Hand-over after my visit to a chain of kitchen studios.

They sell double-bowl sinks to families and want a single-lever kitchen mixer tap to go with them. It stands on the worktop, and its spout swings from bowl to bowl. Stock pots must fit under it. They expect to take 30,000 a year. It is a middle-priced tap: it should feel solid, but cost counts.

**Fitting**
- One 35 mm hole; worktops 20 to 60 mm thick.
- Supply valves with G1/2 male threads, up to 280 mm below the worktop's top face.
- No more than 380 mm tall, because of window sills and shelves.
- No more than 2.4 kg with its hoses.

**Use**
- At least 220 mm free under the outlet, and a reach of at least 160 mm.
- The spout swings 120 degrees or more and can't be lifted out.
- It fills a 5-litre pot in half a minute at 3 bar, so 10 L/min.
- No dribble after closing.
- The lever moves with no more than 15 N at its end.
- The outlet takes the standard M24 x 1 male aerator.

**Water**
- Drinking water to 60 °C, supply up to 5 bar.
- 16 bar static test with the tap shut.

**Rough handling**
- 60 N hung on the spout's end.
- 100 N on the lever's end, and 6 N·m twisting the lever against its temperature stops.

**Life**
- 60,000 openings. A worn valve must be changeable without taking the tap off the worktop.

**Looks**
- Satin grey, to sit beside steel sinks.

Processes and suppliers are open.

## Design

**What the long arms do to a small foot**

The spout is the longest arm. At the 187 mm reach chosen below, 60 N gives 60 × 187 = 11.2 N·m at the body. If someone blocks the outlet with the tap open, 5 bar acts on the spout's 22 mm seal circle and lifts it with 0.5 × 380 = 190 N. The lever ends 94 mm from its axis, so 100 N puts 9.4 N·m on the valve, and the 15 N limit leaves the valve 1.4 N·m of friction.

Mass needs watching too. A solid brass column 52 mm across and 97 mm high weighs about 1.7 kg, and everything else comes to about 1.0 kg. The body has to be hollow.

**Lever at the side, spout on top**

The valve is a bought 35 mm ceramic cartridge. It could stand on top of the column, with the spout on a collar round it. That collar would have to seal outside the cartridge's wall, at 41 mm or more. O-ring friction torque grows with the square of the diameter, so the spout would turn about 3.5 times as stiffly as on a 22 mm seal. I lay the cartridge in a short side branch instead and give the top to the spout.

An angular spout with two right-angle bends doesn't suit a tube. At a radius of three diameters, 84 mm, the two bends already use 168 mm of reach. One arch does the job: 28 x 1 mm brass tube, 127 mm straight, then a 95 mm radius through 153 degrees and 11 mm straight. A full 180 degrees on the same rise would put the outlet at 211 mm, under the 220 mm asked. The price is a stream that leaves 27 degrees off vertical.

The aerator sets the tube's diameter: a 24.2 mm clearance bore, 0.8 mm of bush wall, 0.1 mm of brazing gap and 1 mm of tube on each side make 28 mm.

**Leading water round the cartridge**

The cartridge's flat seat lies 3 mm behind the upright axis. Hot and cold rise behind it in two 6 mm drillings and meet 7 mm cross drillings from the seat. At the foot the hoses must stand in the 35 mm hole. Upright hoses under their ports would reach 18.0 mm from the axis, and the hole's radius is 17.5 mm. Moving upright drillings forward until their hoses just fit would leave 1.2 mm of metal behind the seat. So the ports and drillings lean back 8 degrees, which solves both.

Mixed water leaves by the lowest port, rises in a cored well and enters a chamber under the spout. The chamber's roof climbs 1 mm towards the spout's mouth, so it holds no air to push water out after closing. The thinnest metal beside a drilling under test pressure is 2.5 mm. Even round the 11 mm hose seal bores, a wall as thin as that would see only 1.6 × 5.5 / 2.5 = 3.5 MPa at 16 bar.

A forging would need the chamber drilled and plugged. Gravity die casting in brass round a sand core forms it in one go, and cored pockets in the foot save more metal. Seats, bores and threads are machined.

**A spout that turns but stays in**

The turned brass spigot stands 26 mm deep in the body. Brass running on brass would wear, so it runs on acetal: two half bushes in a neck at the top and a slit guide ring at the bottom, 18.2 mm apart. Each carries 11,200 / 18.2 = 620 N, or about 4 MPa on the half bushes and 8 MPa on the guide ring. The neck, 18 mm outside and 14 mm inside, sees 31 MPa.

A screw running directly in a groove would take the 190 N lift on one small rubbing point. Here the screw's dog locks the half bushes, and the neck's lower flank bears on them at about 1.8 MPa. Less the 0.3 mm seam, the dog presses on its notch with 190 / (3.2 × 2.5) = 24 MPa, but nothing rubs there. Three O-rings between the two bearings are squeezed 17.5%. An acetal washer under the root ring carries the weight.

**A drum that tilts past its branch**

The handle is a 50 mm drum, die cast in zinc with 1.8 mm walls. Its square socket leans 12.5 degrees, because the cartridge's post tilts 12.5 degrees to each side of centre. Below the axis the rim is cut back at 25 degrees, so that it clears the body when open. A cover ring hides the clamp nut; its dome is centred on the pivot and stays 1 mm inside the drum at every tilt.

The lever is a 9.5 mm brass pin. With 100 N at its end, its 8.46 mm shank sees 100 × 68.7 / 59.4 = 116 MPa, which drawn brass bears: CW617N in temper R430, which the order must name, yields at 220 MPa or more. The thread below has a thinner core and relies on the reamed seat to share the bending; alone it would see 100 × 75.2 / 30.5 = 247 MPa.

**Holding on through a 35 mm hole**

One M8 stud draws a 5 mm steel horseshoe and a rubber gasket up under the worktop. The worst case is the lever pulled forwards with 100 N, 142 mm above the worktop. The body then tips over the foot's front edge, only 13 mm from the stud: 100 × 142 / 13 = 1,090 N. The loaded spout, swung to the front, needs 60 × (187 − 25.5) / 13 = 750 N. The clamp is meant for 2 kN. For a 60 mm worktop the stud needs 10 + 11 + 60 + 7 + 24 = 112 mm with the nut fully engaged, so it is 120 mm long.

**Making and buying 30,000 sets**

The tube is bent over a mandrel and brazed to the spigot and outlet bush. Spigot, bush, clamp nut, cover ring and pin are turned from bar. The acetal pieces are injection moulded, the plug is compression moulded, the horseshoe is stamped and the gasket is die cut. Show pieces are brushed, then plated with satin nickel. Cartridge, aerator, hoses, O-rings, screws, stud and long nut are bought.

**From bench to sink**

Cartridge, clamp nut and cover ring go into the branch. The washer follows, then the spout with its seals and bushes, its locking screw and the aerator. The drum, with its pin fitted, goes on the post; a set screw holds it and a plug hides the screw. The base O-ring and stud come last. On site the hoses come up through the hole and are screwed in, the tap is set down, and the clamp is tightened from below.

**Against the brief**

- **Fitting:** met. Hoses and stud stand in the 35 mm hole, reaching at most 17.0 mm from its axis. The clamp takes 20 to 60 mm, and up to 84 mm with 8 mm of thread in the nut. The G1/2 hose ends reach 327 mm down, and 280 mm is asked.
- **Size and mass:** met, at 336 mm tall of the 380 allowed and 2.18 kg with hoses of the 2.4 allowed. The body is still heavy at 1.17 kg.
- **Outlet:** met, with 250 mm free under its lowest edge (at least 220) and 187 mm reach (at least 160).
- **Swing:** met; the spout turns all round, not just 120 degrees, and is locked in.
- **Flow:** to be tested; I estimate 12 to 14 L/min at 3 bar.
- **Dribble and lever force:** to be tested. The force depends on the cartridge.
- **Aerator:** the M24 x 1 thread is met, but it starts 5.5 mm inside the tip, so an adapter with a wide collar won't reach it.
- **Drinking water:** the brasses are chosen for it: CC770S for the body, CW511L for the spigot and bush, and CW707R for the tube. The commoner CC754S and CW617N may hold more lead, and C260 has no arsenic to keep its zinc in. Cartridge, aerator, hoses, acetal and rubber are ordered in grades approved for drinking water. What the finished tap gives off to the water is to be tested.
- **60 °C, 5 bar and 16 bar:** to be tested on the whole tap. The hoses are rated for 70 °C and 16 bar.
- **60 N on the spout:** the metal is lightly stressed, with 31 MPa in the neck, where brass softened by brazing still yields only at about 100. The washer under a lasting load is to be tested.
- **100 N and 6 N·m on the lever:** the pin's shank holds, at 116 MPa of 220. How much bending the seat keeps off the thread has to be worked out, and the pin lengthened in its seat or thickened if that is too little. Its thread, the zinc thread and the cartridge's stops are to be tested.
- **60,000 openings:** to be tested with the cartridge.
- **Valve change:** met. Everything comes out through the branch.
- **Satin grey:** met; wear is to be tested. A stock aerator in bright chrome, a dark plug and the dark edge of a black swivel washer would stand out, so the aerator is ordered with a satin nickel sleeve, and the plug and washer are moulded in a grey that matches it.
- **Price:** not costed.

Some weak spots remain. A G1/2 nut, 27.7 mm over its corners, won't pass the hole beside an 11 mm hose, so the hoses must be fed from below. The half bushes have only 0.05 mm of play in the body, which is tight for a moulding; the fit has to be worked out with the moulder's tolerance before the tool is cut. The drum overhangs the branch by 1 mm, and the plug's head stands 0.8 mm proud.

design.py (build123d, millimetres) builds the pieces and their assembly, and ends with product, the parts list, where each made piece names the folder of its shop programs. Its other words: bodies: what moves as one, the first standing still; joins: how the copies of a body hold; joints: a tree, each at 0 in the pose drawn; holds_by: the pair that keeps a setting, or hand, or load; flexible: thin and springy; order: each copy with the way it comes from, and how far; show: about six seconds of the product at work; stands: false if it is held, hung or bolted down; mounted: what a wall, door or bench holds; yearly: how many are made in a year; spec: the ratings, loads, sizes and flows of such a product.

FILE: design.py
"""Single-lever kitchen mixer with a swivel gooseneck spout."""
from math import cos, radians, sin, tan

from build123d import *


SPOUT_SWING = 43  # from -x toward the front
LEVER_SWING = 3  # from upright toward +x

# Body. The branch points to -y; places along it count from the upright axis.
BODY_D, BODY_H, BODY_EDGE, FOOT_EDGE = 52, 97, 1, 0.5
BRANCH_Z, BRANCH_L, BLEND = 48, 33, 4
BRANCH_D = 48  # a little slimmer, so that the tilting drum's rim clears it as cast
WALL, CORE_R = 3.5, 2.5  # the wall round the cored chamber, and the radius of its corners
FOOT_D, FOOT_DEPTH = 41, 11  # hollow under the body
POCKET_D, POCKET_Y, POCKET_H, STUD_RIB, POCKET_DRAFT = 39, -0.5, 32, 13, 2  # cored pockets up to the cartridge's barrel, beside the stud's rib
BASE_SEAL_D, BASE_SEAL_W, BASE_SEAL_DEPTH = 44.2, 2.5, 1.6  # groove whose inner wall keeps the O-ring 44 x 2 stretched
SOCKET_D, SOCKET_CORED, SOCKET_Z = 22, 19.6, 71.2  # the spout's socket, down to the chamber's roof
MOUTH_D, MOUTH_Z, MOUTH_LEAD, SOCKET_LEAD = 24, 88.8, 0.5, 1.7  # wider above, so that the O-rings pass the screw hole unharmed
CHAMBER_Z, CHAMBER_FRONT, ROOF_FALL = 60, -8, 1  # mixed-water chamber; its roof rises to the spigot's mouth and holds no air
BARREL_WALL = 3  # round the cartridge
WELL_D, WELL_Y, WELL_Z = 8, 18.2, 35  # the chamber's well, down to the cartridge's outlet
KEEPER_Z = 92.2  # the spout's grub screw

# Bought 35 mm ceramic cartridge, to its data sheet
CART_D, CART_SHOULDER, CART_COLLAR, CART_TOP = 35, 24, 26, 35
CART_PIVOT, CART_H, POST = 30, 57, 8
PORT_D, PORT_CIRCLE = 7, 8.75
PEG_D, PEG_L, PEG_X, PEG_Y = 4, 3, 11.2, 6.5
SEALS_PRESSED = 0.2  # the port seals sink this far into their pockets under the clamp nut
LIFT, MIX = 25, 100  # degrees from shut to open, and from cold to hot

# Seat for that cartridge
SEAT = -3
PIVOT = SEAT + CART_PIVOT
BORE_D, PEG_HOLE_D, PEG_HOLE_DEPTH = CART_D + 0.3, PEG_D + 0.2, PEG_L + 0.2
INLET_X, INLET_UP = PORT_CIRCLE * cos(radians(30)), PORT_CIRCLE / 2
INLET_DEPTH, OUTLET_DEPTH = 10, 14
NUT_THREAD, NUT_PITCH = 38, 1  # M38 x 1
RELIEF_D, RELIEF_W, RELIEF_AT, THREAD_LEAD = 38.4, 2, 18, 0.7
EASE, EASE_L = 0.4, 1.6  # the branch's end is eased, so that the drum's rim tilts past it

# Hose ports M10 x 1, leaning back so that the hoses stand in a 35 mm deck hole
HOSE_X, HOSE_Y, HOSE_Z, HOSE_LEAN = 9, 8, 12.2, 8
SPOT_D, GLAND_D, GLAND_DEPTH, GLAND_LEAD = 15, 11, 4.5, 0.4
HOSE_THREAD, HOSE_PITCH, HOSE_TAP_DEPTH, HOSE_DRILL_DEPTH = 10, 1, 16.5, 18.5
RISER_D, RISER_DEPTH = 6, 43

# Bought hoses, M10 x 1 to G1/2, screwed in by hand
HOSE_D, HOSE_BORE, HOSE_BEND_R, HOSE_RUN, HOSE_SPLAY = 11, 6, 100, 267, 10
TAIL_L, TAIL_AF, FERRULE_D, FERRULE_L = 14.5, 12, 12, 22
TAIL_GROOVE_D, TAIL_GROOVE_W, TAIL_GROOVE_AT = 8.6, 2.1, 2
G_HALF, G_HALF_PITCH, UNION_AF, UNION_L, UNION_DEPTH = 20.955, 1.814, 24, 14, 9

# Deck clamp
DECK_T, DECK_Z = 38, 327  # the worktop's thickness, and its height over the hoses' ends
STUD_D, STUD_PITCH, STUD_L, STUD_Y, STUD_IN = 8, 1.25, 120, -12.5, 10  # long enough for worktops to 84
STUD_TAP_DEPTH, STUD_DRILL_D, STUD_DRILL_DEPTH = 12, 6.8, 14
SHOE_R, SHOE_ARM, SHOE_GAP, SHOE_THROAT, SHOE_HOLE = 27, 20, 16.5, -2.5, 8.5
PLATE_T, GASKET_T = 5, 2  # the plate spans the deck hole under 2 kN
LONG_NUT_AF, LONG_NUT_L = 13, 24
SHOE_OUTLINE = [  # x, y, corner radius
    (-SHOE_R, -SHOE_R, SHOE_R - 1), (SHOE_R, -SHOE_R, SHOE_R - 1), (SHOE_R, SHOE_ARM, 4), (SHOE_GAP, SHOE_ARM, 4),
    (SHOE_GAP, SHOE_THROAT, 7), (-SHOE_GAP, SHOE_THROAT, 7), (-SHOE_GAP, SHOE_ARM, 4), (-SHOE_R, SHOE_ARM, 4),
]

# Clamp nut and cover ring
NUT_BORE, NUT_THREAD_L, NUT_CHAMFER, NUT_L = 26.5, 6, 0.7, 18.3
NUT_AF, NUT_CORNERS = 30, 34  # the hexagon stands 6.3 out of the branch
COVER_D, COVER_H, COVER_BALL_R, COVER_LIP, COVER_HOLE = 44, 8.3, 24.2, 1, 28
COVER_BORE, COVER_IN, COVER_NECK_D, COVER_NECK_W = 34.5, 5.2, 36.6, 1.5  # it screws into the branch, clear of the nut
COVER_SLOT_L, COVER_SLOT_W = 33, 4  # two slots in its lip for a pin spanner, under the drum

# Handle. Its origin is the pivot, z runs outward along the branch and y up the pin.
DRUM_D, DRUM_RIM, DRUM_FACE, DRUM_EDGE = 50, 7, 42.5, 0.8
DRUM_WALL, DRUM_LIP, DRUM_LIP_L, DRAFT = 1.8, 0.8, 5, 1
SCALLOP_Y = -11.5  # below this the rim is cut back to clear the body when open
PIN_D, PIN_AT, PIN_FOOT, PIN_TOP, PIN_EDGE = 9.5, 33, 25.3, 94, 0.6
PIN_FOOT_D, PIN_LAND, PIN_COVE_H, PIN_COVE, STUB_BLEND = 11.8, 0.2, 1.8, 2, 0.6  # the pin's coved foot stands on a low stub
PIN_THREAD, PIN_PITCH, PIN_STUD_L, PIN_CHAMFER = 8, 1, 17, 0.7  # M8 x 1
PIN_SEAT_D, PIN_SEAT_DEPTH = 8.5, 6.5  # a reamed seat that centres the pin's plain shank
PIN_SHANK_D, PIN_SHANK_L, PIN_RUN_OUT = PIN_SEAT_D - 0.04, 5, 1.5
PLUG_AT, PLUG_HEAD_D, PLUG_HEAD_H = 19.5, 6.5, 0.8  # a thin head, for a nail to lift it by
PLUG_D, PLUG_L, PLUG_GRIP, PLUG_BORE = 5.6, 3.6, 0.1, 3  # its hole in the drum, and its hollow shank
BEAD_D, BEAD_AT = 6.2, 2.5  # a bead behind the drum's wall, sloped both ways
GRUB_D, GRUB_PITCH, GRUB_L, CUP_D = 5, 0.8, 10, 2.5  # M5 with a cup point, square to the post
SQUARE, POST_END = POST + 0.06, CART_H - CART_PIVOT  # socket for the cartridge's 8 mm square post
CORNER_D, CORNER_PITCH = 2, 7  # its drilled corners
BOSS_W, BOSS_R, BOSS_Y0, BOSS_Y1, BOSS_FRONT = 14, 4, -4, 12, 14  # boss round the socket
CORE_Y, BOSS_CORE = 4.5, (6, 4.4)  # its cored hole at the floor
RIB_W, RIB_Y, RIB_FRONT = 8.5, 18, 17  # rib for the grub screw
RIB_CORE_D, RIB_CORE_Y, RIB_CORE_L = 3.6, 12.2, 17  # cored, so that it freezes sound
PAD_W = 13  # pad under the pin

# Spout. Its origin is the underside of the root ring.
TUBE_D, TUBE_WALL = 28, 1
TUBE_RISE, BEND_R, BEND_ANGLE = 127, 95, 153
TIP_L = 11  # the bend ends in a short straight that takes the whole outlet bush
RING_D, RING_H, RING_LAND, RING_COVE = 31.6, 3, 0.8, 2.5
WASHER_D, WASHER_T, WASHER_SUNK = 32.5, 1, 0.8
WASHER_SEAT_D, WASHER_BORE = WASHER_D + 0.3, MOUTH_D + 0.3  # the washer takes the spout's weight
GATE_FLAT = 0.6  # a flat at the washer's back keeps its gate mark off the seat's wall
SPOUT_Z = BODY_H - WASHER_SUNK + WASHER_T
LAP_D, LAP_L, LEAD = TUBE_D - 2 * TUBE_WALL - 0.2, 8, 0.5  # brazed lap and lead-in

# Swivel. The spigot runs in acetal at both ends and nowhere touches the body
SPIGOT_D, SPIGOT_L, SPIGOT_BORE = SOCKET_D - 0.5, SPOUT_Z - SOCKET_Z, 14
NECK_D, NECK_L = 18, 9  # journal for the half bushes; its lower flank bears on them when the water lifts the spout
STEP_D, STEP_L = 19.2, 0.6  # a step atop the neck keeps the half bushes' gate marks off the root ring
JOURNAL_L, JOURNAL_AT = NECK_L - STEP_L, -(NECK_L + STEP_L) / 2
HALF_D, HALF_BORE, HALF_L, HALF_SEAM, HALF_LEAD = MOUTH_D - 0.05, NECK_D + 0.1, JOURNAL_L - 0.2, 0.3, 0.6
KEEPER_L, DOG_D, DOG_L = 16, 3.5, 2.5  # the dog of an ISO 4028 M5 screw locks both halves at their seam
NOTCH_D = DOG_D + 0.1
GROOVE_D, GROOVE_W, GROOVES_AT = 18.7, 2.5, (-11.5, -15, -18.5)  # for O-rings 18.5 x 2
GUIDE_D, GUIDE_W, GUIDE_SLIT, GUIDE_AT = SOCKET_D - 0.1, 4.2, 1.2, -23
SPIGOT_GROOVES = [(GROOVE_D, GUIDE_AT, GUIDE_W + 0.2), *((GROOVE_D, at, GROOVE_W) for at in reversed(GROOVES_AT)),
                  (STEP_D, -NECK_L / 2, NECK_L), (NECK_D, JOURNAL_AT, JOURNAL_L)]

# Bought aerator M24 x 1 male, to its data sheet, and the bush that takes it
AERATOR_D, AERATOR_PITCH, AERATOR_AF, AERATOR_H, AERATOR_N = 24, 1, 22, 9.5, 5
AERATOR_NECK, AERATOR_INSERT, AERATOR_SEAT, AERATOR_MOUTH = 22.5, 19.6, 4, 21.8
AERATOR_SUNK, AERATOR_TURN = 5, 60
BUSH_LIP, BUSH_EDGE = 1, 0.6  # the lip seats on the tube's end and forms its rounded edge
BUSH_L, BUSH_CLEAR_D, BUSH_RELIEF_W, BUSH_HOLE = BUSH_LIP + TIP_L, 24.2, 1.5, 16.5
BUSH_CLEAR_L, BUSH_TAPER_L = AERATOR_SUNK + 0.5, 1.5
BUSH_SHOULDER = BUSH_CLEAR_L + AERATOR_N

UP = (Align.CENTER, Align.CENTER, Align.MIN)
DOWN = (Align.CENTER, Align.CENTER, Align.MAX)
BRANCH = Pos(0, 0, BRANCH_Z) * Rot(90, 0, 0)  # z outward along the branch, y up
HOSE_PORTS = [Pos(side * HOSE_X, HOSE_Y, HOSE_Z) * Rot(-HOSE_LEAN, 0, 0) for side in (1, -1)]
KEEPER = Pos(0, 0, KEEPER_Z) * Rot(-90, 0, 0)  # z toward the back
SHUT = Rot(-LIFT / 2, 0, 0)  # the post leans toward the pin when the tap is shut
RADIAL = Rot(-90, 0, 0)  # z up the pin
PIN = Pos(0, PIN_FOOT, PIN_AT) * RADIAL
GRUB_AT = (DRUM_D - DRUM_WALL) / 2 * sin(radians(LIFT / 2)) + PLUG_AT * cos(radians(LIFT / 2))  # along the post
GRUB = SHUT * Pos(0, POST / 2, GRUB_AT) * RADIAL  # on the post's face, z up the screw
TIP = Pos(-BEND_R, 0, RING_H + TUBE_RISE) * Rot(0, -BEND_ANGLE, 0) * Pos(BEND_R, 0, TIP_L + BUSH_LIP) * Rot(180, 0, 0)  # z upstream


def drilled(place, d, depth):
    """Cuts a blind hole along the place's z, with the point of a 140 degree drill."""
    with Locations(place):
        Cylinder(d / 2, depth, align=UP, mode=Mode.SUBTRACT)
    with Locations(place * Pos(0, 0, depth)):
        Cone(d / 2, 0, d / 2 * tan(radians(20)), align=UP, mode=Mode.SUBTRACT)


def make_body_outside(stock=0):
    with BuildPart() as outside:
        with Locations((0, 0, -stock)):
            Cylinder(BODY_D / 2, BODY_H + 2 * stock, rotation=(0, 0, 90), align=UP)
        with Locations(BRANCH * Rot(0, 0, -90)):
            Cylinder(BRANCH_D / 2, BRANCH_L + stock, align=UP)
        fillet(outside.edges().filter_by(GeomType.BSPLINE), BLEND)
    return outside.part


def make_barrel():
    """The wall that the cores leave round the cartridge."""
    with BuildPart() as barrel:
        with Locations(BRANCH * Pos(0, 0, SEAT - WALL)):
            Cylinder(BORE_D / 2 + BARREL_WALL, BODY_D, align=UP)
        fillet(barrel.edges().sort_by(Axis.Y)[-1], WALL)
    return barrel.part


def make_chamber():
    """The cored room that leads mixed water from the cartridge to the spout."""
    outer = BODY_D / 2 - WALL
    with BuildPart() as chamber:
        with BuildSketch(Plane.YZ) as section:
            Polygon((0, CHAMBER_Z), (outer, CHAMBER_Z), (outer, SOCKET_Z - ROOF_FALL), (SOCKET_D / 2, SOCKET_Z), (0, SOCKET_Z), align=None)
            fillet(section.vertices().group_by(Axis.X)[-1], CORE_R)
        revolve(axis=Axis.Z)
        split(bisect_by=Plane.XZ.offset(-CHAMBER_FRONT), keep=Keep.BOTTOM)
        fillet(chamber.faces().sort_by(Axis.Y)[0].edges(), CORE_R - 1)
        with Locations((0, 0, CHAMBER_Z + WALL)):
            Cylinder(SOCKET_CORED / 2, BODY_H - CHAMBER_Z, align=UP)
        add(make_barrel(), mode=Mode.SUBTRACT)
        fillet(chamber.edges(Select.NEW), CORE_R - 1)
        with Locations((0, WELL_Y, WELL_Z)):
            Cylinder(WELL_D / 2, CHAMBER_Z + WALL - WELL_Z, align=UP)
        fillet(chamber.edges().sort_by(Axis.Z)[0], CORE_R)
    return chamber.part


def make_foot_pockets():
    with BuildPart() as pockets:
        with BuildSketch() as outline:
            Circle(POCKET_D / 2)
            with Locations((STUD_RIB / 2, POCKET_Y)):
                Rectangle(BODY_D, BODY_D, align=(Align.MIN, Align.MAX), mode=Mode.INTERSECT)
            fillet(outline.vertices(), CORE_R + 1)
        extrude(amount=POCKET_H, taper=POCKET_DRAFT)
        add(make_barrel(), mode=Mode.SUBTRACT)
        fillet(pockets.edges().filter_by_position(Axis.Z, POCKET_H - 8, POCKET_H + 1), CORE_R - 1)
        mirror(about=Plane.YZ)
    return pockets.part


def make_body():
    with BuildPart() as body:
        add(make_body_outside())
        fillet(body.edges().sort_by(Axis.Z)[-1], BODY_EDGE)
        chamfer(body.edges().sort_by(Axis.Z)[0], FOOT_EDGE)
        chamfer(body.edges().sort_by(Axis.Y)[0], EASE, EASE_L, reference=body.faces().sort_by(Axis.Y)[0])
        add([make_chamber(), make_foot_pockets()], mode=Mode.SUBTRACT)

        # Spout socket, washer seat and the grub screw's thread
        with Locations((0, 0, SOCKET_Z - 1)):
            Cylinder(SOCKET_D / 2, BODY_H, align=UP, mode=Mode.SUBTRACT)
        with Locations((0, 0, BODY_H - WASHER_SUNK)):
            Cylinder(WASHER_SEAT_D / 2, WASHER_T, align=UP, mode=Mode.SUBTRACT)
            Cone(MOUTH_D / 2, MOUTH_D / 2 + MOUTH_LEAD, MOUTH_LEAD, align=DOWN, mode=Mode.SUBTRACT)
        with Locations((0, 0, MOUTH_Z)):
            Cylinder(MOUTH_D / 2, BODY_H, align=UP, mode=Mode.SUBTRACT)
            Cone(SOCKET_D / 2, MOUTH_D / 2, SOCKET_LEAD, align=DOWN, mode=Mode.SUBTRACT)
        with Locations(KEEPER):
            Cylinder(GRUB_D / 2, BODY_D, align=UP, mode=Mode.SUBTRACT)

        # Cartridge bore, clamp thread, ports and peg holes
        for d, start, length in ((BORE_D, SEAT, BODY_D), (NUT_THREAD, RELIEF_AT, BODY_D), (RELIEF_D, RELIEF_AT, RELIEF_W)):
            with Locations(BRANCH * Pos(0, 0, start)):
                Cylinder(d / 2, length, align=UP, mode=Mode.SUBTRACT)
        with Locations(BRANCH * Pos(0, 0, BRANCH_L)):
            Cone(RELIEF_D / 2 - THREAD_LEAD, RELIEF_D / 2, THREAD_LEAD, align=DOWN, mode=Mode.SUBTRACT)
        seat = BRANCH * Pos(0, 0, SEAT)
        for x, up, depth in ((INLET_X, INLET_UP, INLET_DEPTH), (-INLET_X, INLET_UP, INLET_DEPTH), (0, -PORT_CIRCLE, OUTLET_DEPTH)):
            drilled(seat * Pos(x, up) * Rot(180, 0, 0), PORT_D, depth)
        with Locations(seat * Pos(PEG_X, -PEG_Y), seat * Pos(-PEG_X, -PEG_Y)):
            Cylinder(PEG_HOLE_D / 2, PEG_HOLE_DEPTH, align=DOWN, mode=Mode.SUBTRACT)

        # Underside: hollow, seal groove, hose ports with their risers, stud
        Cylinder(FOOT_D / 2, FOOT_DEPTH, align=UP, mode=Mode.SUBTRACT)
        with BuildSketch():
            Circle(BASE_SEAL_D / 2 + BASE_SEAL_W)
            Circle(BASE_SEAL_D / 2, mode=Mode.SUBTRACT)
        extrude(amount=BASE_SEAL_DEPTH, mode=Mode.SUBTRACT)
        for port in HOSE_PORTS:
            with Locations(port):
                Cylinder(SPOT_D / 2, FOOT_DEPTH, align=DOWN, mode=Mode.SUBTRACT)
                Cylinder(GLAND_D / 2, GLAND_DEPTH, align=UP, mode=Mode.SUBTRACT)
                Cone(GLAND_D / 2 + GLAND_LEAD, GLAND_D / 2, GLAND_LEAD / tan(radians(30)), align=UP, mode=Mode.SUBTRACT)
                Cylinder(HOSE_THREAD / 2, HOSE_TAP_DEPTH, align=UP, mode=Mode.SUBTRACT)
            drilled(port, HOSE_THREAD - HOSE_PITCH, HOSE_DRILL_DEPTH)
            drilled(port, RISER_D, RISER_DEPTH)
        with Locations((0, STUD_Y, FOOT_DEPTH)):
            Cylinder(STUD_D / 2, STUD_TAP_DEPTH, align=UP, mode=Mode.SUBTRACT)
        drilled(Pos(0, STUD_Y, FOOT_DEPTH), STUD_DRILL_D, STUD_DRILL_DEPTH)
    return body.part


def make_spout_tube():
    with BuildPart() as tube:
        with BuildLine(Plane.XZ):
            Line((0, RING_H), (0, RING_H + TUBE_RISE))
            bend = CenterArc((-BEND_R, RING_H + TUBE_RISE), BEND_R, 0, BEND_ANGLE)
            PolarLine(bend @ 1, TIP_L, BEND_ANGLE + 90)
        with BuildSketch(Plane.XY.offset(RING_H)):
            Circle(TUBE_D / 2)
            Circle(TUBE_D / 2 - TUBE_WALL, mode=Mode.SUBTRACT)
        sweep()
    return tube.part


def make_spigot():
    bore, shank, ring, tube, lap = SPIGOT_BORE / 2, SPIGOT_D / 2, RING_D / 2, TUBE_D / 2, LAP_D / 2
    with BuildPart() as spigot:
        with BuildSketch(Plane.XZ):
            with BuildLine():
                Polyline((tube, RING_H), (lap, RING_H), (lap, RING_H + LAP_L - LEAD), (lap - LEAD, RING_H + LAP_L), (bore, RING_H + LAP_L),
                         (bore, -SPIGOT_L), (shank - LEAD, -SPIGOT_L), (shank, LEAD - SPIGOT_L), (shank, 0), (ring, 0), (ring, RING_LAND))
                RadiusArc((ring, RING_LAND), (tube, RING_H), RING_COVE)
            make_face()
            for d, at, width in SPIGOT_GROOVES:
                with Locations((d / 2, at)):
                    Rectangle(shank, width, align=(Align.MIN, Align.CENTER), mode=Mode.SUBTRACT)
        revolve(axis=Axis.Z)
    return spigot.part


def make_half_bush():
    with BuildPart() as half:
        Cylinder(HALF_D / 2, HALF_L)
        chamfer(half.edges().sort_by(Axis.Z)[0], HALF_LEAD, HALF_LEAD / tan(radians(30)), reference=half.faces().sort_by(Axis.Z)[0])
        Cylinder(HALF_BORE / 2, HALF_L, mode=Mode.SUBTRACT)
        with Locations(Pos(0, 0, KEEPER_Z - SPOUT_Z - JOURNAL_AT) * RADIAL):
            Cylinder(NOTCH_D / 2, BODY_D, rotation=(0, 0, 180), mode=Mode.SUBTRACT)
        split(bisect_by=Plane.YZ.offset(HALF_SEAM / 2))
    return half.part


def make_guide_ring():
    with BuildPart() as ring:
        with BuildSketch():
            Circle(GUIDE_D / 2)
            Circle(GROOVE_D / 2, mode=Mode.SUBTRACT)
            Rectangle(GUIDE_SLIT, GUIDE_D, align=(Align.CENTER, Align.MIN), mode=Mode.SUBTRACT)
        extrude(amount=GUIDE_W / 2, both=True)
    return ring.part


def make_outlet_bush():
    with BuildPart() as bush:
        Cylinder(TUBE_D / 2, BUSH_LIP, align=UP)
        fillet(bush.edges().sort_by(Axis.Z)[0], BUSH_EDGE)
        Cylinder(LAP_D / 2, BUSH_L, align=UP)
        chamfer(bush.edges().sort_by(Axis.Z)[-1], LEAD, BUSH_TAPER_L, reference=bush.faces().sort_by(Axis.Z)[-1])
        Cylinder(BUSH_HOLE / 2, BUSH_L, align=UP, mode=Mode.SUBTRACT)
        Cylinder(BUSH_CLEAR_D / 2, BUSH_CLEAR_L, align=UP, mode=Mode.SUBTRACT)
        Cylinder(AERATOR_D / 2, BUSH_SHOULDER, align=UP, mode=Mode.SUBTRACT)  # M24 x 1
        with Locations((0, 0, BUSH_SHOULDER)):
            Cylinder(BUSH_CLEAR_D / 2, BUSH_RELIEF_W, align=DOWN, mode=Mode.SUBTRACT)
    return bush.part


def make_swivel_washer():
    with BuildPart() as washer:
        with BuildSketch():
            Circle(WASHER_D / 2)
            Circle(WASHER_BORE / 2, mode=Mode.SUBTRACT)
            with Locations((0, WASHER_D / 2 - GATE_FLAT)):
                Rectangle(WASHER_D, GATE_FLAT + 1, align=(Align.CENTER, Align.MIN), mode=Mode.SUBTRACT)
        extrude(amount=WASHER_T)
    return washer.part


def make_clamp_nut():
    with BuildPart() as nut:
        Cylinder(NUT_THREAD / 2, NUT_THREAD_L, align=UP)
        chamfer(nut.edges().filter_by(GeomType.CIRCLE), NUT_CHAMFER)
        with BuildSketch(Plane.XY.offset(NUT_THREAD_L)):
            RegularPolygon(NUT_AF / 2, 6, major_radius=False)
            Circle(NUT_CORNERS / 2, mode=Mode.INTERSECT)
        extrude(amount=NUT_L - NUT_THREAD_L)
        Cylinder(NUT_BORE / 2, NUT_L, align=UP, mode=Mode.SUBTRACT)
    return nut.part

def make_cover_ring():
    with BuildPart() as cover:
        Cylinder(COVER_D / 2, COVER_H, align=UP)
        with Locations((0, 0, PIVOT - BRANCH_L)):
            Sphere(COVER_BALL_R, mode=Mode.INTERSECT)
        with Locations((0, 0, -COVER_IN)):
            Cylinder(NUT_THREAD / 2, COVER_IN - COVER_NECK_W, align=UP)
            chamfer(cover.edges().sort_by(Axis.Z)[0], NUT_CHAMFER)
            Cylinder(COVER_NECK_D / 2, COVER_IN, align=UP)
            Cylinder(COVER_BORE / 2, COVER_IN + COVER_H - COVER_LIP, align=UP, mode=Mode.SUBTRACT)
        Cylinder(COVER_HOLE / 2, COVER_H, align=UP, mode=Mode.SUBTRACT)
        with BuildSketch(Plane.XY.offset(COVER_H)):
            SlotOverall(COVER_SLOT_L, COVER_SLOT_W)
        extrude(amount=-COVER_LIP, mode=Mode.SUBTRACT)
    return cover.part


def make_handle_casting():
    outer, inner, floor = DRUM_D / 2, DRUM_D / 2 - DRUM_WALL, DRUM_FACE - DRUM_WALL
    with BuildPart() as inside:
        with BuildSketch(Plane.XZ):
            Polygon((0, DRUM_RIM), (outer - DRUM_LIP, DRUM_RIM), (inner + 0.3, DRUM_RIM + DRUM_LIP_L), (inner - 0.3, floor), (0, floor), align=None)
        revolve(axis=Axis.Z)
        with BuildSketch(Plane.XY.offset(BOSS_FRONT)), Locations((0, BOSS_Y0)):  # boss round the post
            RectangleRounded(BOSS_W, BOSS_Y1 - BOSS_Y0, BOSS_R, align=(Align.CENTER, Align.MIN))
        extrude(amount=DRUM_FACE, taper=-DRAFT, mode=Mode.SUBTRACT)
        for width, top, front in ((RIB_W, RIB_Y, RIB_FRONT), (PAD_W, outer, PIN_AT - PAD_W / 2)):
            with BuildSketch(Plane.XY.offset(front)), Locations((0, top)):
                Rectangle(width, top - CORE_Y, align=(Align.CENTER, Align.MAX))
            extrude(amount=DRUM_FACE, taper=-DRAFT, mode=Mode.SUBTRACT)
        fillet(inside.edges(Select.NEW).filter_by_position(Axis.Y, RIB_Y + 1, outer).filter_by_position(Axis.Z, 0, floor - 1), 0.5)
        fillet(inside.faces().sort_by(Axis.Z)[-1].edges(), 0.8)
    with BuildPart() as handle:
        with Locations((0, 0, DRUM_RIM)):
            Cylinder(outer, DRUM_FACE - DRUM_RIM, rotation=(0, 0, -90), align=UP)
        fillet(handle.edges().sort_by(Axis.Z)[-1], DRUM_EDGE)
        with Locations(Pos(0, 0, PIN_AT) * RADIAL):
            Cylinder(PIN_FOOT_D / 2, PIN_FOOT + STUB_BLEND, align=UP)
        fillet(handle.edges().filter_by(GeomType.BSPLINE), STUB_BLEND)
        split(bisect_by=Plane(PIN), keep=Keep.BOTTOM)
        add(inside.part, mode=Mode.SUBTRACT)
        split(bisect_by=Plane(Pos(0, SCALLOP_Y, DRUM_RIM) * Rot(-LIFT, 0, 0)))
        with BuildSketch(Plane.XY.offset(floor)), Locations((0, CORE_Y)):
            RectangleRounded(*BOSS_CORE, 1)
        extrude(amount=BOSS_FRONT - floor, taper=-DRAFT, mode=Mode.SUBTRACT)
        with Locations((0, RIB_CORE_Y, BOSS_FRONT)):
            Cone(RIB_CORE_D / 2, RIB_CORE_D / 2 - 0.3, RIB_CORE_L, align=UP, mode=Mode.SUBTRACT)
    return handle.part


def make_handle():
    with BuildPart() as handle:
        add(make_handle_casting())
        with BuildSketch(Plane(SHUT)):
            Rectangle(SQUARE, SQUARE)
            with GridLocations(CORNER_PITCH, CORNER_PITCH, 2, 2):
                Circle(CORNER_D / 2)
        extrude(amount=POST_END, mode=Mode.SUBTRACT)
        with Locations(GRUB):
            Cylinder(GRUB_D / 2, DRUM_D, align=UP, mode=Mode.SUBTRACT)
        with Locations(Pos(0, DRUM_D / 2, PLUG_AT) * RADIAL):
            Cylinder(PLUG_D / 2, PLUG_L, align=DOWN, mode=Mode.SUBTRACT)
        with Locations(PIN):
            Cylinder(PIN_SEAT_D / 2, PIN_SEAT_DEPTH, align=DOWN, mode=Mode.SUBTRACT)
            Cylinder(PIN_THREAD / 2, PIN_FOOT - CORE_Y, align=DOWN, mode=Mode.SUBTRACT)
    return handle.part


def make_lever_pin():
    rod, foot, top, cove = PIN_D / 2, PIN_FOOT_D / 2, PIN_TOP - PIN_FOOT, PIN_LAND + PIN_COVE_H
    with BuildPart() as pin:
        with BuildSketch(Plane.XZ):
            with BuildLine():
                Polyline((rod, cove), (rod, top), (0, top), (0, 0), (foot, 0), (foot, PIN_LAND))
                RadiusArc((foot, PIN_LAND), (rod, cove), PIN_COVE)
            make_face()
        revolve(axis=Axis.Z)
        fillet(pin.edges().sort_by(Axis.Z)[-1], PIN_EDGE)
        Cylinder(PIN_SHANK_D / 2, PIN_SHANK_L, align=DOWN)
        Cylinder(PIN_THREAD / 2, PIN_STUD_L, align=DOWN)
        chamfer(pin.edges().sort_by(Axis.Z)[0], PIN_CHAMFER)
    return pin.part


def make_plug():
    head, shank = PLUG_HEAD_D / 2, (PLUG_D + PLUG_GRIP) / 2
    with BuildPart() as plug:
        with BuildSketch(Plane.XZ) as section:
            Polygon((0, -PLUG_HEAD_H), (PLUG_BORE / 2, -PLUG_HEAD_H), (PLUG_BORE / 2, -PLUG_L), (shank - 0.4, -PLUG_L), (BEAD_D / 2, -BEAD_AT),
                    (shank, -DRUM_WALL), (shank, 0), (head, 0), (head, PLUG_HEAD_H), (0, PLUG_HEAD_H), align=None)
            fillet(section.vertices().sort_by_distance((head, PLUG_HEAD_H))[0], PLUG_HEAD_H - 0.2)
        revolve(axis=Axis.Z)
    return plug.part


def make_horseshoe(thickness):
    with BuildPart() as shoe:
        with BuildSketch() as outline:
            Polygon(*[(x, y) for x, y, _ in SHOE_OUTLINE], align=None)
            for x, y, radius in SHOE_OUTLINE:
                fillet(outline.vertices().sort_by_distance((x, y))[0], radius)
            with Locations((0, STUD_Y)):
                Circle(SHOE_HOLE / 2, mode=Mode.SUBTRACT)
        extrude(amount=thickness)
    return shoe.part


def make_clamp_plate():
    return make_horseshoe(PLATE_T)


def make_clamp_gasket():
    return make_horseshoe(GASKET_T)


# Bought parts


def make_cartridge_body():
    with BuildPart() as body:
        Cylinder(CART_D / 2, CART_SHOULDER, align=UP)
        Cylinder(CART_COLLAR / 2, CART_TOP, align=UP)
        chamfer(body.edges().group_by(Axis.Z)[-1], 0.6)
        with Locations((0, 0, CART_TOP)):  # the carrier's seat
            Cylinder(CART_COLLAR / 2 - 1.8, 18, mode=Mode.SUBTRACT)
        with PolarLocations(PORT_CIRCLE, 3, start_angle=90):
            Cylinder(PORT_D / 2, 8, mode=Mode.SUBTRACT)
            Cylinder(PORT_D / 2 + 1.5, 4, mode=Mode.SUBTRACT)
        with Locations((-PEG_X, PEG_Y), (PEG_X, PEG_Y)):
            Cylinder(PEG_D / 2, PEG_L, align=DOWN)
    return body.part


def make_cartridge_seals():
    with BuildPart() as seals:
        with BuildSketch(Plane.XY.offset(-0.8)):  # they stand proud, to be pressed on the seat
            Circle(PORT_D / 2 + 1.42)
            Circle(PORT_D / 2, mode=Mode.SUBTRACT)
        extrude(amount=2.75)
    return seals.part


def make_cartridge_carrier():
    with BuildPart() as carrier:
        with Locations((0, 0, CART_TOP - 0.3)):
            Cylinder(CART_COLLAR / 2 - 1.9, 8.6, align=DOWN)
            Box(POST + 0.2, POST + 3, 20, mode=Mode.SUBTRACT)  # the slot in which the post tilts
        with Locations(Pos(0, 0, CART_PIVOT) * Rot(0, 90, 0)):
            Cylinder(1.55, CART_COLLAR - 6, mode=Mode.SUBTRACT)
    return carrier.part


def make_cartridge_post():
    with BuildPart() as post:
        with Locations((0, 0, CART_H)):
            Box(POST, POST, CART_H - CART_PIVOT + 2.5, align=DOWN)
        chamfer(post.edges().group_by(Axis.Z)[-1], 0.7)
        with Locations(Pos(0, 0, CART_PIVOT) * Rot(0, 90, 0)):
            Cylinder(1.5, CART_COLLAR - 6.4)  # the pin on which it tilts
    return post.part


def make_aerator_sleeve():
    with BuildPart() as sleeve:
        Cylinder(AERATOR_D / 2, AERATOR_H, align=DOWN)
        fillet(sleeve.edges().group_by(Axis.Z)[0], 0.5)
        Cylinder(AERATOR_NECK / 2, 1, align=UP)
        with Locations((0, 0, 1)):
            Cylinder(AERATOR_D / 2, AERATOR_N - 1, align=UP)
        chamfer(sleeve.edges().group_by(Axis.Z)[-1], 0.4)
        Cylinder(AERATOR_INSERT / 2 - 0.7, 3 * AERATOR_H, mode=Mode.SUBTRACT)
        for d, start in ((AERATOR_INSERT + 0.1, 1 - AERATOR_H), (AERATOR_MOUTH, AERATOR_SEAT)):
            with Locations((0, 0, start)):
                Cylinder(d / 2, 2 * AERATOR_H, align=UP, mode=Mode.SUBTRACT)
        with Locations((0, 0, -3)), GridLocations(AERATOR_AF + 10, 0, 2, 1):  # spanner flats
            Box(10, AERATOR_D, AERATOR_H, align=DOWN, mode=Mode.SUBTRACT)
    return sleeve.part


def make_aerator_insert():
    with BuildPart() as insert:
        with Locations((0, 0, 1 - AERATOR_H)):
            Cylinder(AERATOR_INSERT / 2, AERATOR_H - 1 + AERATOR_SEAT, align=UP)
            Cylinder(AERATOR_INSERT / 2 - 0.8, 0.7, align=DOWN)
        with BuildSketch(Plane.XY.offset(AERATOR_SEAT)):
            with Locations(*[p for p in HexLocations(1.15, 15, 15).local_locations if p.position.length < AERATOR_INSERT / 2 - 2.2]):
                RegularPolygon(0.85, 6, major_radius=False)
        extrude(amount=-2 * AERATOR_H, mode=Mode.SUBTRACT)
    return insert.part


def make_aerator_washer():
    with BuildPart() as washer:
        with BuildSketch(Plane.XY.offset(AERATOR_SEAT)):
            Circle(AERATOR_MOUTH / 2 - 0.1)
            Circle(AERATOR_INSERT / 2 - 1.6, mode=Mode.SUBTRACT)
        extrude(amount=1.8)
    return washer.part


HOSE_END = Pos(0, HOSE_BEND_R, -FERRULE_L) * Rot(HOSE_LEAN, 0, 0) * Pos(0, -HOSE_BEND_R, -HOSE_RUN)


def make_hose():
    with BuildPart() as hose:
        with BuildLine(Plane.YZ):
            bend = CenterArc((HOSE_BEND_R, -FERRULE_L), HOSE_BEND_R, 180, HOSE_LEAN)
            PolarLine(bend @ 1, HOSE_RUN, HOSE_LEAN - 90)
        with BuildSketch(Plane.XY.offset(-FERRULE_L)):
            Circle(HOSE_D / 2)
            Circle(HOSE_BORE / 2, mode=Mode.SUBTRACT)
        sweep()
        with BuildSketch():  # tail: hexagon, crimped ferrule, seal land and thread
            RegularPolygon(TAIL_AF / 2, 6, major_radius=False)
        extrude(amount=-4)
        with Locations((0, 0, -4)):
            Cylinder(FERRULE_D / 2, FERRULE_L - 4, align=DOWN)
        Cylinder(HOSE_THREAD / 2, TAIL_L, align=UP)
        Cylinder(GLAND_D / 2 - 0.1, GLAND_DEPTH - 0.5, align=UP)
        with BuildSketch(Plane.XY.offset(TAIL_GROOVE_AT)):
            Circle(GLAND_D / 2)
            Circle(TAIL_GROOVE_D / 2, mode=Mode.SUBTRACT)
        extrude(amount=TAIL_GROOVE_W / 2, both=True, mode=Mode.SUBTRACT)
        Cylinder(HOSE_BORE / 2, 2 * FERRULE_L, mode=Mode.SUBTRACT)
        with BuildSketch(Plane(HOSE_END).offset(-FERRULE_L)):  # G1/2 union nut on its ferrule
            RegularPolygon(UNION_AF / 2, 6, major_radius=False)
        extrude(amount=-UNION_L)
        with Locations(HOSE_END):
            Cylinder(FERRULE_D / 2, FERRULE_L, align=DOWN)
            Cylinder(HOSE_BORE / 2, FERRULE_L + UNION_L, align=DOWN, mode=Mode.SUBTRACT)
        with Locations(HOSE_END * Pos(0, 0, -FERRULE_L - UNION_L)):
            Cylinder(G_HALF / 2, UNION_DEPTH, align=UP, mode=Mode.SUBTRACT)
    return hose.part


def make_grub_screw(length, dog=0):
    """With a dog point of that length, or else a cup point."""
    with BuildPart() as screw:
        Cylinder(GRUB_D / 2, length - dog, align=DOWN)
        chamfer(screw.edges().sort_by(Axis.Z)[0], 0.6 if dog else (GRUB_D - CUP_D) / 2)
        if dog:
            Cylinder(DOG_D / 2, length, align=DOWN)
        else:
            with Locations((0, 0, -length)):
                Cone(CUP_D / 2 - 0.2, 0, 0.6, align=UP, mode=Mode.SUBTRACT)
        with BuildSketch():
            RegularPolygon(1.25, 6, major_radius=False)
        extrude(amount=-3, mode=Mode.SUBTRACT)
    return screw.part


def make_stud():
    with BuildPart() as stud:
        Cylinder(STUD_D / 2, STUD_L, align=DOWN)
        chamfer(stud.edges().sort_by(Axis.Z)[0], 0.6)
    return stud.part


def make_long_nut():
    with BuildPart() as nut:
        with BuildSketch():
            RegularPolygon(LONG_NUT_AF / 2, 6, major_radius=False)
            Circle(STUD_D / 2, mode=Mode.SUBTRACT)
        extrude(amount=LONG_NUT_L)
    return nut.part


def make_o_ring(bore, cord):
    with BuildPart() as ring:
        Torus((bore + cord) / 2, cord / 2)
    return ring.part


DECK = Pos(0, 0, DECK_Z)
SPOUT = DECK * Pos(0, 0, SPOUT_Z) * Rot(0, 0, SPOUT_SWING)
AERATOR = SPOUT * TIP * Pos(0, 0, AERATOR_SUNK) * Rot(0, 0, AERATOR_TURN)
CARTRIDGE = DECK * BRANCH * Pos(0, 0, SEAT) * Rot(0, 0, 180)
LEVER = DECK * BRANCH * Pos(0, 0, PIVOT) * Rot(0, 0, -LEVER_SWING)
HOSES = [DECK * port * Rot(0, 0, -side * HOSE_SPLAY) for port, side in zip(HOSE_PORTS, (1, -1))]
PLATE_Z = -DECK_T - GASKET_T - PLATE_T

if __name__ == "__main__":
    hose, half_bush, hose_ring, swivel_ring = make_hose(), make_half_bush(), make_o_ring(8.1, 1.6), make_o_ring(18.5, 2)
    assembly = Compound(children=[
        DECK * make_body(),  # Body-1
        CARTRIDGE * make_cartridge_body(),  # Cartridge body-1
        *[CARTRIDGE * Rot(0, 0, 120 * n) * Pos(0, PORT_CIRCLE, SEALS_PRESSED) * make_cartridge_seals() for n in range(3)],  # Cartridge seals
        LEVER * Pos(0, 0, -CART_PIVOT) * make_cartridge_carrier(),  # Cartridge carrier-1
        LEVER * SHUT * Pos(0, 0, -CART_PIVOT) * make_cartridge_post(),  # Cartridge post-1
        DECK * BRANCH * Pos(0, 0, SEAT + CART_SHOULDER) * make_clamp_nut(),  # Clamp nut-1
        DECK * BRANCH * Pos(0, 0, BRANCH_L) * make_cover_ring(),  # Cover ring-1
        LEVER * make_handle(),  # Handle-1
        LEVER * PIN * make_lever_pin(),  # Lever pin-1
        LEVER * GRUB * Pos(0, 0, GRUB_L) * make_grub_screw(GRUB_L),  # Handle screw-1
        LEVER * Pos(0, DRUM_D / 2, PLUG_AT) * RADIAL * make_plug(),  # Plug-1
        DECK * Pos(0, 0, SPOUT_Z - WASHER_T) * make_swivel_washer(),  # Swivel washer-1
        SPOUT * make_spigot(),  # Spigot-1
        *[DECK * Pos(0, 0, SPOUT_Z + JOURNAL_AT) * Rot(0, 0, turn) * half_bush for turn in (0, 180)],  # Half bush
        SPOUT * Pos(0, 0, GUIDE_AT) * make_guide_ring(),  # Guide ring-1
        *[SPOUT * Pos(0, 0, at) * swivel_ring for at in GROOVES_AT],  # Swivel O-ring
        SPOUT * make_spout_tube(),  # Spout tube-1
        SPOUT * TIP * make_outlet_bush(),  # Outlet bush-1
        AERATOR * make_aerator_sleeve(),  # Aerator sleeve-1
        AERATOR * make_aerator_insert(),  # Aerator insert-1
        AERATOR * make_aerator_washer(),  # Aerator washer-1
        DECK * KEEPER * Pos(0, 0, HALF_D / 2 - DOG_L + KEEPER_L) * make_grub_screw(KEEPER_L, DOG_L),  # Spout screw-1
        DECK * Pos(0, 0, BASE_SEAL_DEPTH - 1) * make_o_ring(44, 2),  # Base O-ring-1
        *[place * hose for place in HOSES],  # Hose
        *[place * Pos(0, 0, TAIL_GROOVE_AT) * hose_ring for place in HOSES],  # Hose O-ring
        DECK * Pos(0, STUD_Y, FOOT_DEPTH + STUD_IN) * make_stud(),  # Stud-1
        DECK * Pos(0, 0, PLATE_Z + PLATE_T) * make_clamp_gasket(),  # Clamp gasket-1
        DECK * Pos(0, 0, PLATE_Z) * make_clamp_plate(),  # Clamp plate-1
        DECK * Pos(0, STUD_Y, PLATE_Z - LONG_NUT_L) * make_long_nut(),  # Long nut-1
    ])


def point(place, x=0, y=0, z=0):
    return list((place * Pos(x, y, z)).position)


def way(place, x=0, y=0, z=1):
    return list((place * Pos(x, y, z)).position - place.position)


def thread(male, d, pitch, place, start, end):
    return {"male": male, "d": d, "pitch": pitch, "from": point(place, z=start), "to": point(place, z=end)}


OWN, OUT = Location(), way(BRANCH)
SATIN = "brushed steel"  # satin nickel plated on brushed brass or zinc
CARTRIDGE_UNIT = "mixer ceramic cartridge 35 mm, post 8 square"
AERATOR_UNIT = "tap aerator M24x1 male, flow class B, satin nickel"  # 24 L/min alone at 3 bar; 12 to 14 behind hoses and cartridge
AERATOR_COPIES = ["Aerator sleeve-1", "Aerator insert-1", "Aerator washer-1"]

product = {
    "name": "Single-lever kitchen mixer tap",
    "yearly": 30000,
    "pieces": {
        "Body": {"folder": "body", "material": "brass CC770S", "finish": SATIN,
                 "threads": [thread(False, NUT_THREAD, NUT_PITCH, BRANCH, RELIEF_AT + RELIEF_W, BRANCH_L),
                             thread(False, STUD_D, STUD_PITCH, Pos(0, STUD_Y, FOOT_DEPTH), 0, STUD_TAP_DEPTH)]},
        "Spout tube": {"folder": "spout_tube", "material": "brass CW707R", "finish": SATIN},
        "Spigot": {"folder": "spigot", "material": "brass CW511L", "finish": SATIN},
        "Outlet bush": {"folder": "outlet_bush", "material": "brass CW511L", "finish": SATIN},
        "Swivel washer": {"folder": "swivel_washer", "material": "acetal (POM)", "finish": "grey plastic"},
        "Half bush": {"folder": "half_bush", "material": "acetal (POM)", "finish": "white plastic"},
        "Guide ring": {"folder": "guide_ring", "material": "acetal (POM)", "finish": "white plastic", "flexible": True},  # slit, to spring into its groove
        "Clamp nut": {"folder": "clamp_nut", "material": "brass CW617N", "finish": "brass",
                      "threads": [thread(True, NUT_THREAD, NUT_PITCH, OWN, 0, NUT_THREAD_L)]},
        "Cover ring": {"folder": "cover_ring", "material": "brass CW617N", "finish": SATIN,
                       "threads": [thread(True, NUT_THREAD, NUT_PITCH, OWN, -COVER_IN, -COVER_NECK_W)]},
        "Handle": {"folder": "handle", "material": "zinc", "finish": SATIN,
                   "threads": [thread(False, PIN_THREAD, PIN_PITCH, PIN, CORE_Y + BOSS_CORE[1] / 2 - PIN_FOOT, -PIN_SEAT_DEPTH)]},
        "Lever pin": {"folder": "lever_pin", "material": "brass CW617N", "finish": SATIN,
                      "threads": [thread(True, PIN_THREAD, PIN_PITCH, OWN, -PIN_STUD_L, -PIN_SHANK_L - PIN_RUN_OUT)]},
        "Plug": {"folder": "plug", "material": "rubber EPDM", "finish": "grey rubber"},
        "Clamp plate": {"folder": "clamp_plate", "material": "structural steel S355", "finish": "zinc steel"},
        "Clamp gasket": {"folder": "clamp_gasket", "material": "rubber EPDM", "finish": "black rubber"},
        "Cartridge body": {"bought": CARTRIDGE_UNIT, "material": "pom", "finish": "white plastic", "grams": 35},
        "Cartridge seals": {"bought": CARTRIDGE_UNIT, "material": "rubber", "finish": "black rubber", "grams": 0.23, "flexible": True},
        "Cartridge carrier": {"bought": CARTRIDGE_UNIT, "material": "pom", "finish": "grey plastic", "grams": 4.5},
        "Cartridge post": {"bought": CARTRIDGE_UNIT, "material": "brass", "finish": "brass", "grams": 12.1},
        "Aerator sleeve": {"bought": AERATOR_UNIT, "material": "brass", "finish": SATIN, "grams": 14,
                           "threads": [thread(True, AERATOR_D, AERATOR_PITCH, OWN, 1, AERATOR_N)]},
        "Aerator insert": {"bought": AERATOR_UNIT, "material": "pom", "finish": "white plastic", "grams": 2},
        "Aerator washer": {"bought": AERATOR_UNIT, "material": "rubber", "finish": "rubber", "grams": 0.3},

        "Hose": {"bought": "braided tap hose DN6, M10x1 to G1/2, 350 mm, 16 bar 70 C", "material": "stainless steel 304", "finish": "stainless steel", "grams": 85,
                 "threads": [thread(True, HOSE_THREAD, HOSE_PITCH, OWN, GLAND_DEPTH, TAIL_L),
                             thread(False, G_HALF, G_HALF_PITCH, HOSE_END * Pos(0, 0, -FERRULE_L - UNION_L), 0, UNION_DEPTH)]},
        "Hose O-ring": {"bought": "ORING 8.1x1.6", "material": "rubber EPDM"},
        "Swivel O-ring": {"bought": "ORING 18.5x2", "material": "rubber EPDM"},
        "Base O-ring": {"bought": "ORING 44x2", "material": "rubber EPDM"},
        "Handle screw": {"bought": "cup point set screw ISO 4029 M5 x 10, A2, with nylon locking patch", "material": "stainless steel 304",
                         "finish": "stainless steel", "grams": 1.2, "threads": [thread(True, GRUB_D, GRUB_PITCH, OWN, -GRUB_L, 0)]},
        "Spout screw": {"bought": "dog point set screw ISO 4028 M5 x 16, A2, with nylon locking patch", "material": "stainless steel 304",
                        "finish": "stainless steel", "grams": 2, "threads": [thread(True, GRUB_D, GRUB_PITCH, OWN, DOG_L - KEEPER_L, 0)]},
        "Stud": {"bought": "ROD M8x120", "material": "stainless steel 304"},
        "Long nut": {"bought": "coupling nut DIN 6334 M8 x 24, brass", "material": "brass", "finish": "brass", "grams": 21,
                     "threads": [thread(False, STUD_D, STUD_PITCH, OWN, 0, LONG_NUT_L)]},
    },
    "bodies": {
        "body": ["Body-1"],
        "spout": ["Spigot-1", "Spout tube-1", "Outlet bush-1", "Guide ring-1", "Swivel O-ring-1", "Swivel O-ring-2", "Swivel O-ring-3", *AERATOR_COPIES],
        "carrier": ["Cartridge carrier-1"],
        "lever": ["Cartridge post-1", "Handle-1", "Lever pin-1", "Handle screw-1", "Plug-1"],
    },
    "joins": [
        ["Spigot-1", "Spout tube-1", "solder"],  # silver brazed by torch
        ["Outlet bush-1", "Spout tube-1", "solder"],  # silver brazed by torch
        ["Plug-1", "Handle-1", "snap"],  # its bead springs out behind the wall; a nail under the head lifts it
        ["Lever pin-1", "Handle-1", "glue"],  # screwed in with threadlocker
        ["Stud-1", "Body-1", "glue"],  # screwed in with threadlocker
    ],
    "joints": [
        {"name": "swivel", "type": "hinge", "on": "body", "moves": "spout", "at": point(SPOUT), "axis": [0, 0, 1],
         "holds_by": ["Swivel O-ring-1", "Body-1"]},
        {"name": "mix", "type": "hinge", "on": "body", "moves": "carrier", "at": point(LEVER), "axis": OUT,
         "range": [LEVER_SWING - MIX / 2, LEVER_SWING + MIX / 2], "holds_by": ["Cartridge carrier-1", "Cartridge body-1"]},
        {"name": "flow", "type": "hinge", "on": "carrier", "moves": "lever", "at": point(LEVER), "axis": way(LEVER, 1, 0, 0),
         "range": [0, LIFT], "holds_by": ["Cartridge post-1", "Cartridge carrier-1"]},
    ],
    "order": [
        {"put": ["Body-1"]},
        {"put": ["Cartridge body-1", "Cartridge seals-1", "Cartridge seals-2", "Cartridge seals-3", "Cartridge carrier-1", "Cartridge post-1"], "from": OUT, "travel": 45},
        {"put": ["Clamp nut-1"], "from": OUT, "travel": 40},
        {"put": ["Cover ring-1"], "from": OUT, "travel": 30},
        {"put": ["Swivel washer-1"], "from": [0, 0, 1], "travel": 10},
        {"group": "spout", "steps": [
            {"put": ["Spout tube-1"]},
            {"put": ["Spigot-1"], "from": [0, 0, -1], "travel": 15},
            {"put": ["Outlet bush-1"], "from": way(AERATOR, z=-1), "travel": 15},
            *[{"put": [f"Swivel O-ring-{n}"], "from": [0, 0, -1], "travel": 20} for n in (1, 2, 3)],
            {"put": ["Guide ring-1"], "from": [0, 0, -1], "travel": 8},
            {"put": ["Half bush-1"], "from": [1, 0, 0], "travel": 15},
            {"put": ["Half bush-2"], "from": [-1, 0, 0], "travel": 15},
        ]},
        {"put": ["@spout"], "from": [0, 0, 1], "travel": 30},
        {"put": ["Spout screw-1"], "from": [0, 1, 0], "travel": 20},
        {"put": AERATOR_COPIES, "from": way(AERATOR, z=-1), "travel": 15},
        {"group": "handle", "steps": [
            {"put": ["Handle-1"]},
            {"put": ["Lever pin-1"], "from": way(LEVER, 0, 1, 0), "travel": 25},
        ]},
        {"put": ["@handle"], "from": way(LEVER * SHUT), "travel": 30},
        {"put": ["Handle screw-1"], "from": way(LEVER * GRUB), "travel": 20},
        {"put": ["Plug-1"], "from": way(LEVER, 0, 1, 0), "travel": 8},
        {"put": ["Base O-ring-1"], "from": [0, 0, -1], "travel": 8},
        {"put": ["Stud-1"], "from": [0, 0, -1], "travel": 25},
        # On site: the hoses come up through the 35 mm deck hole tail first, then the clamp goes on from below
        *[step for n, place in enumerate(HOSES, 1) for step in (
            {"group": f"hose {n}", "steps": [{"put": [f"Hose-{n}"]}, {"put": [f"Hose O-ring-{n}"], "from": way(place), "travel": 16}]},
            {"put": [f"@hose {n}"], "from": way(place, z=-1), "travel": 30})],
        {"put": ["Clamp gasket-1"], "from": [0, 0, -1], "travel": 65},
        {"put": ["Clamp plate-1"], "from": [0, 0, -1], "travel": 65},
        {"put": ["Long nut-1"], "from": [0, 0, -1], "travel": 60},
    ],
    "show": [
        {"move": {"flow": LIFT}, "seconds": 1},
        {"move": {"mix": -45}, "seconds": 0.8},
        {"move": {"mix": 50}, "seconds": 1.2},
        {"move": {"mix": 0, "swivel": 90}, "seconds": 1.2},
        {"move": {"swivel": 0}, "seconds": 1},
        {"move": {"flow": 0}, "seconds": 0.8},
    ],
    "stands": False,
    "mounted": ["Body-1", "Base O-ring-1", "Clamp gasket-1"],  # the long nut clamps the worktop between these; the worktop isn't drawn
    "spec": {
        "mates": [["Hose-1", "G1/2"], ["Hose-2", "G1/2"]],
        "loads": [{"in": "Body-1", "bar": 16}, {"joint": "flow", "newtons": 100}, {"joint": "mix", "newton_metres": 6},
                  {"on": "Spout tube-1", "newtons": 60, "at": point(SPOUT * TIP, z=TIP_L), "way": [0, 0, -1]}],
        "flows": [{"of": "water", "bar": 5, "in": point(place * HOSE_END, z=-FERRULE_L), "out": point(SPOUT * TIP, z=BUSH_L),
                   "open": {"flow": LIFT}, "shut": {"flow": 0}, "bore": RISER_D} for place in HOSES],
    },
}
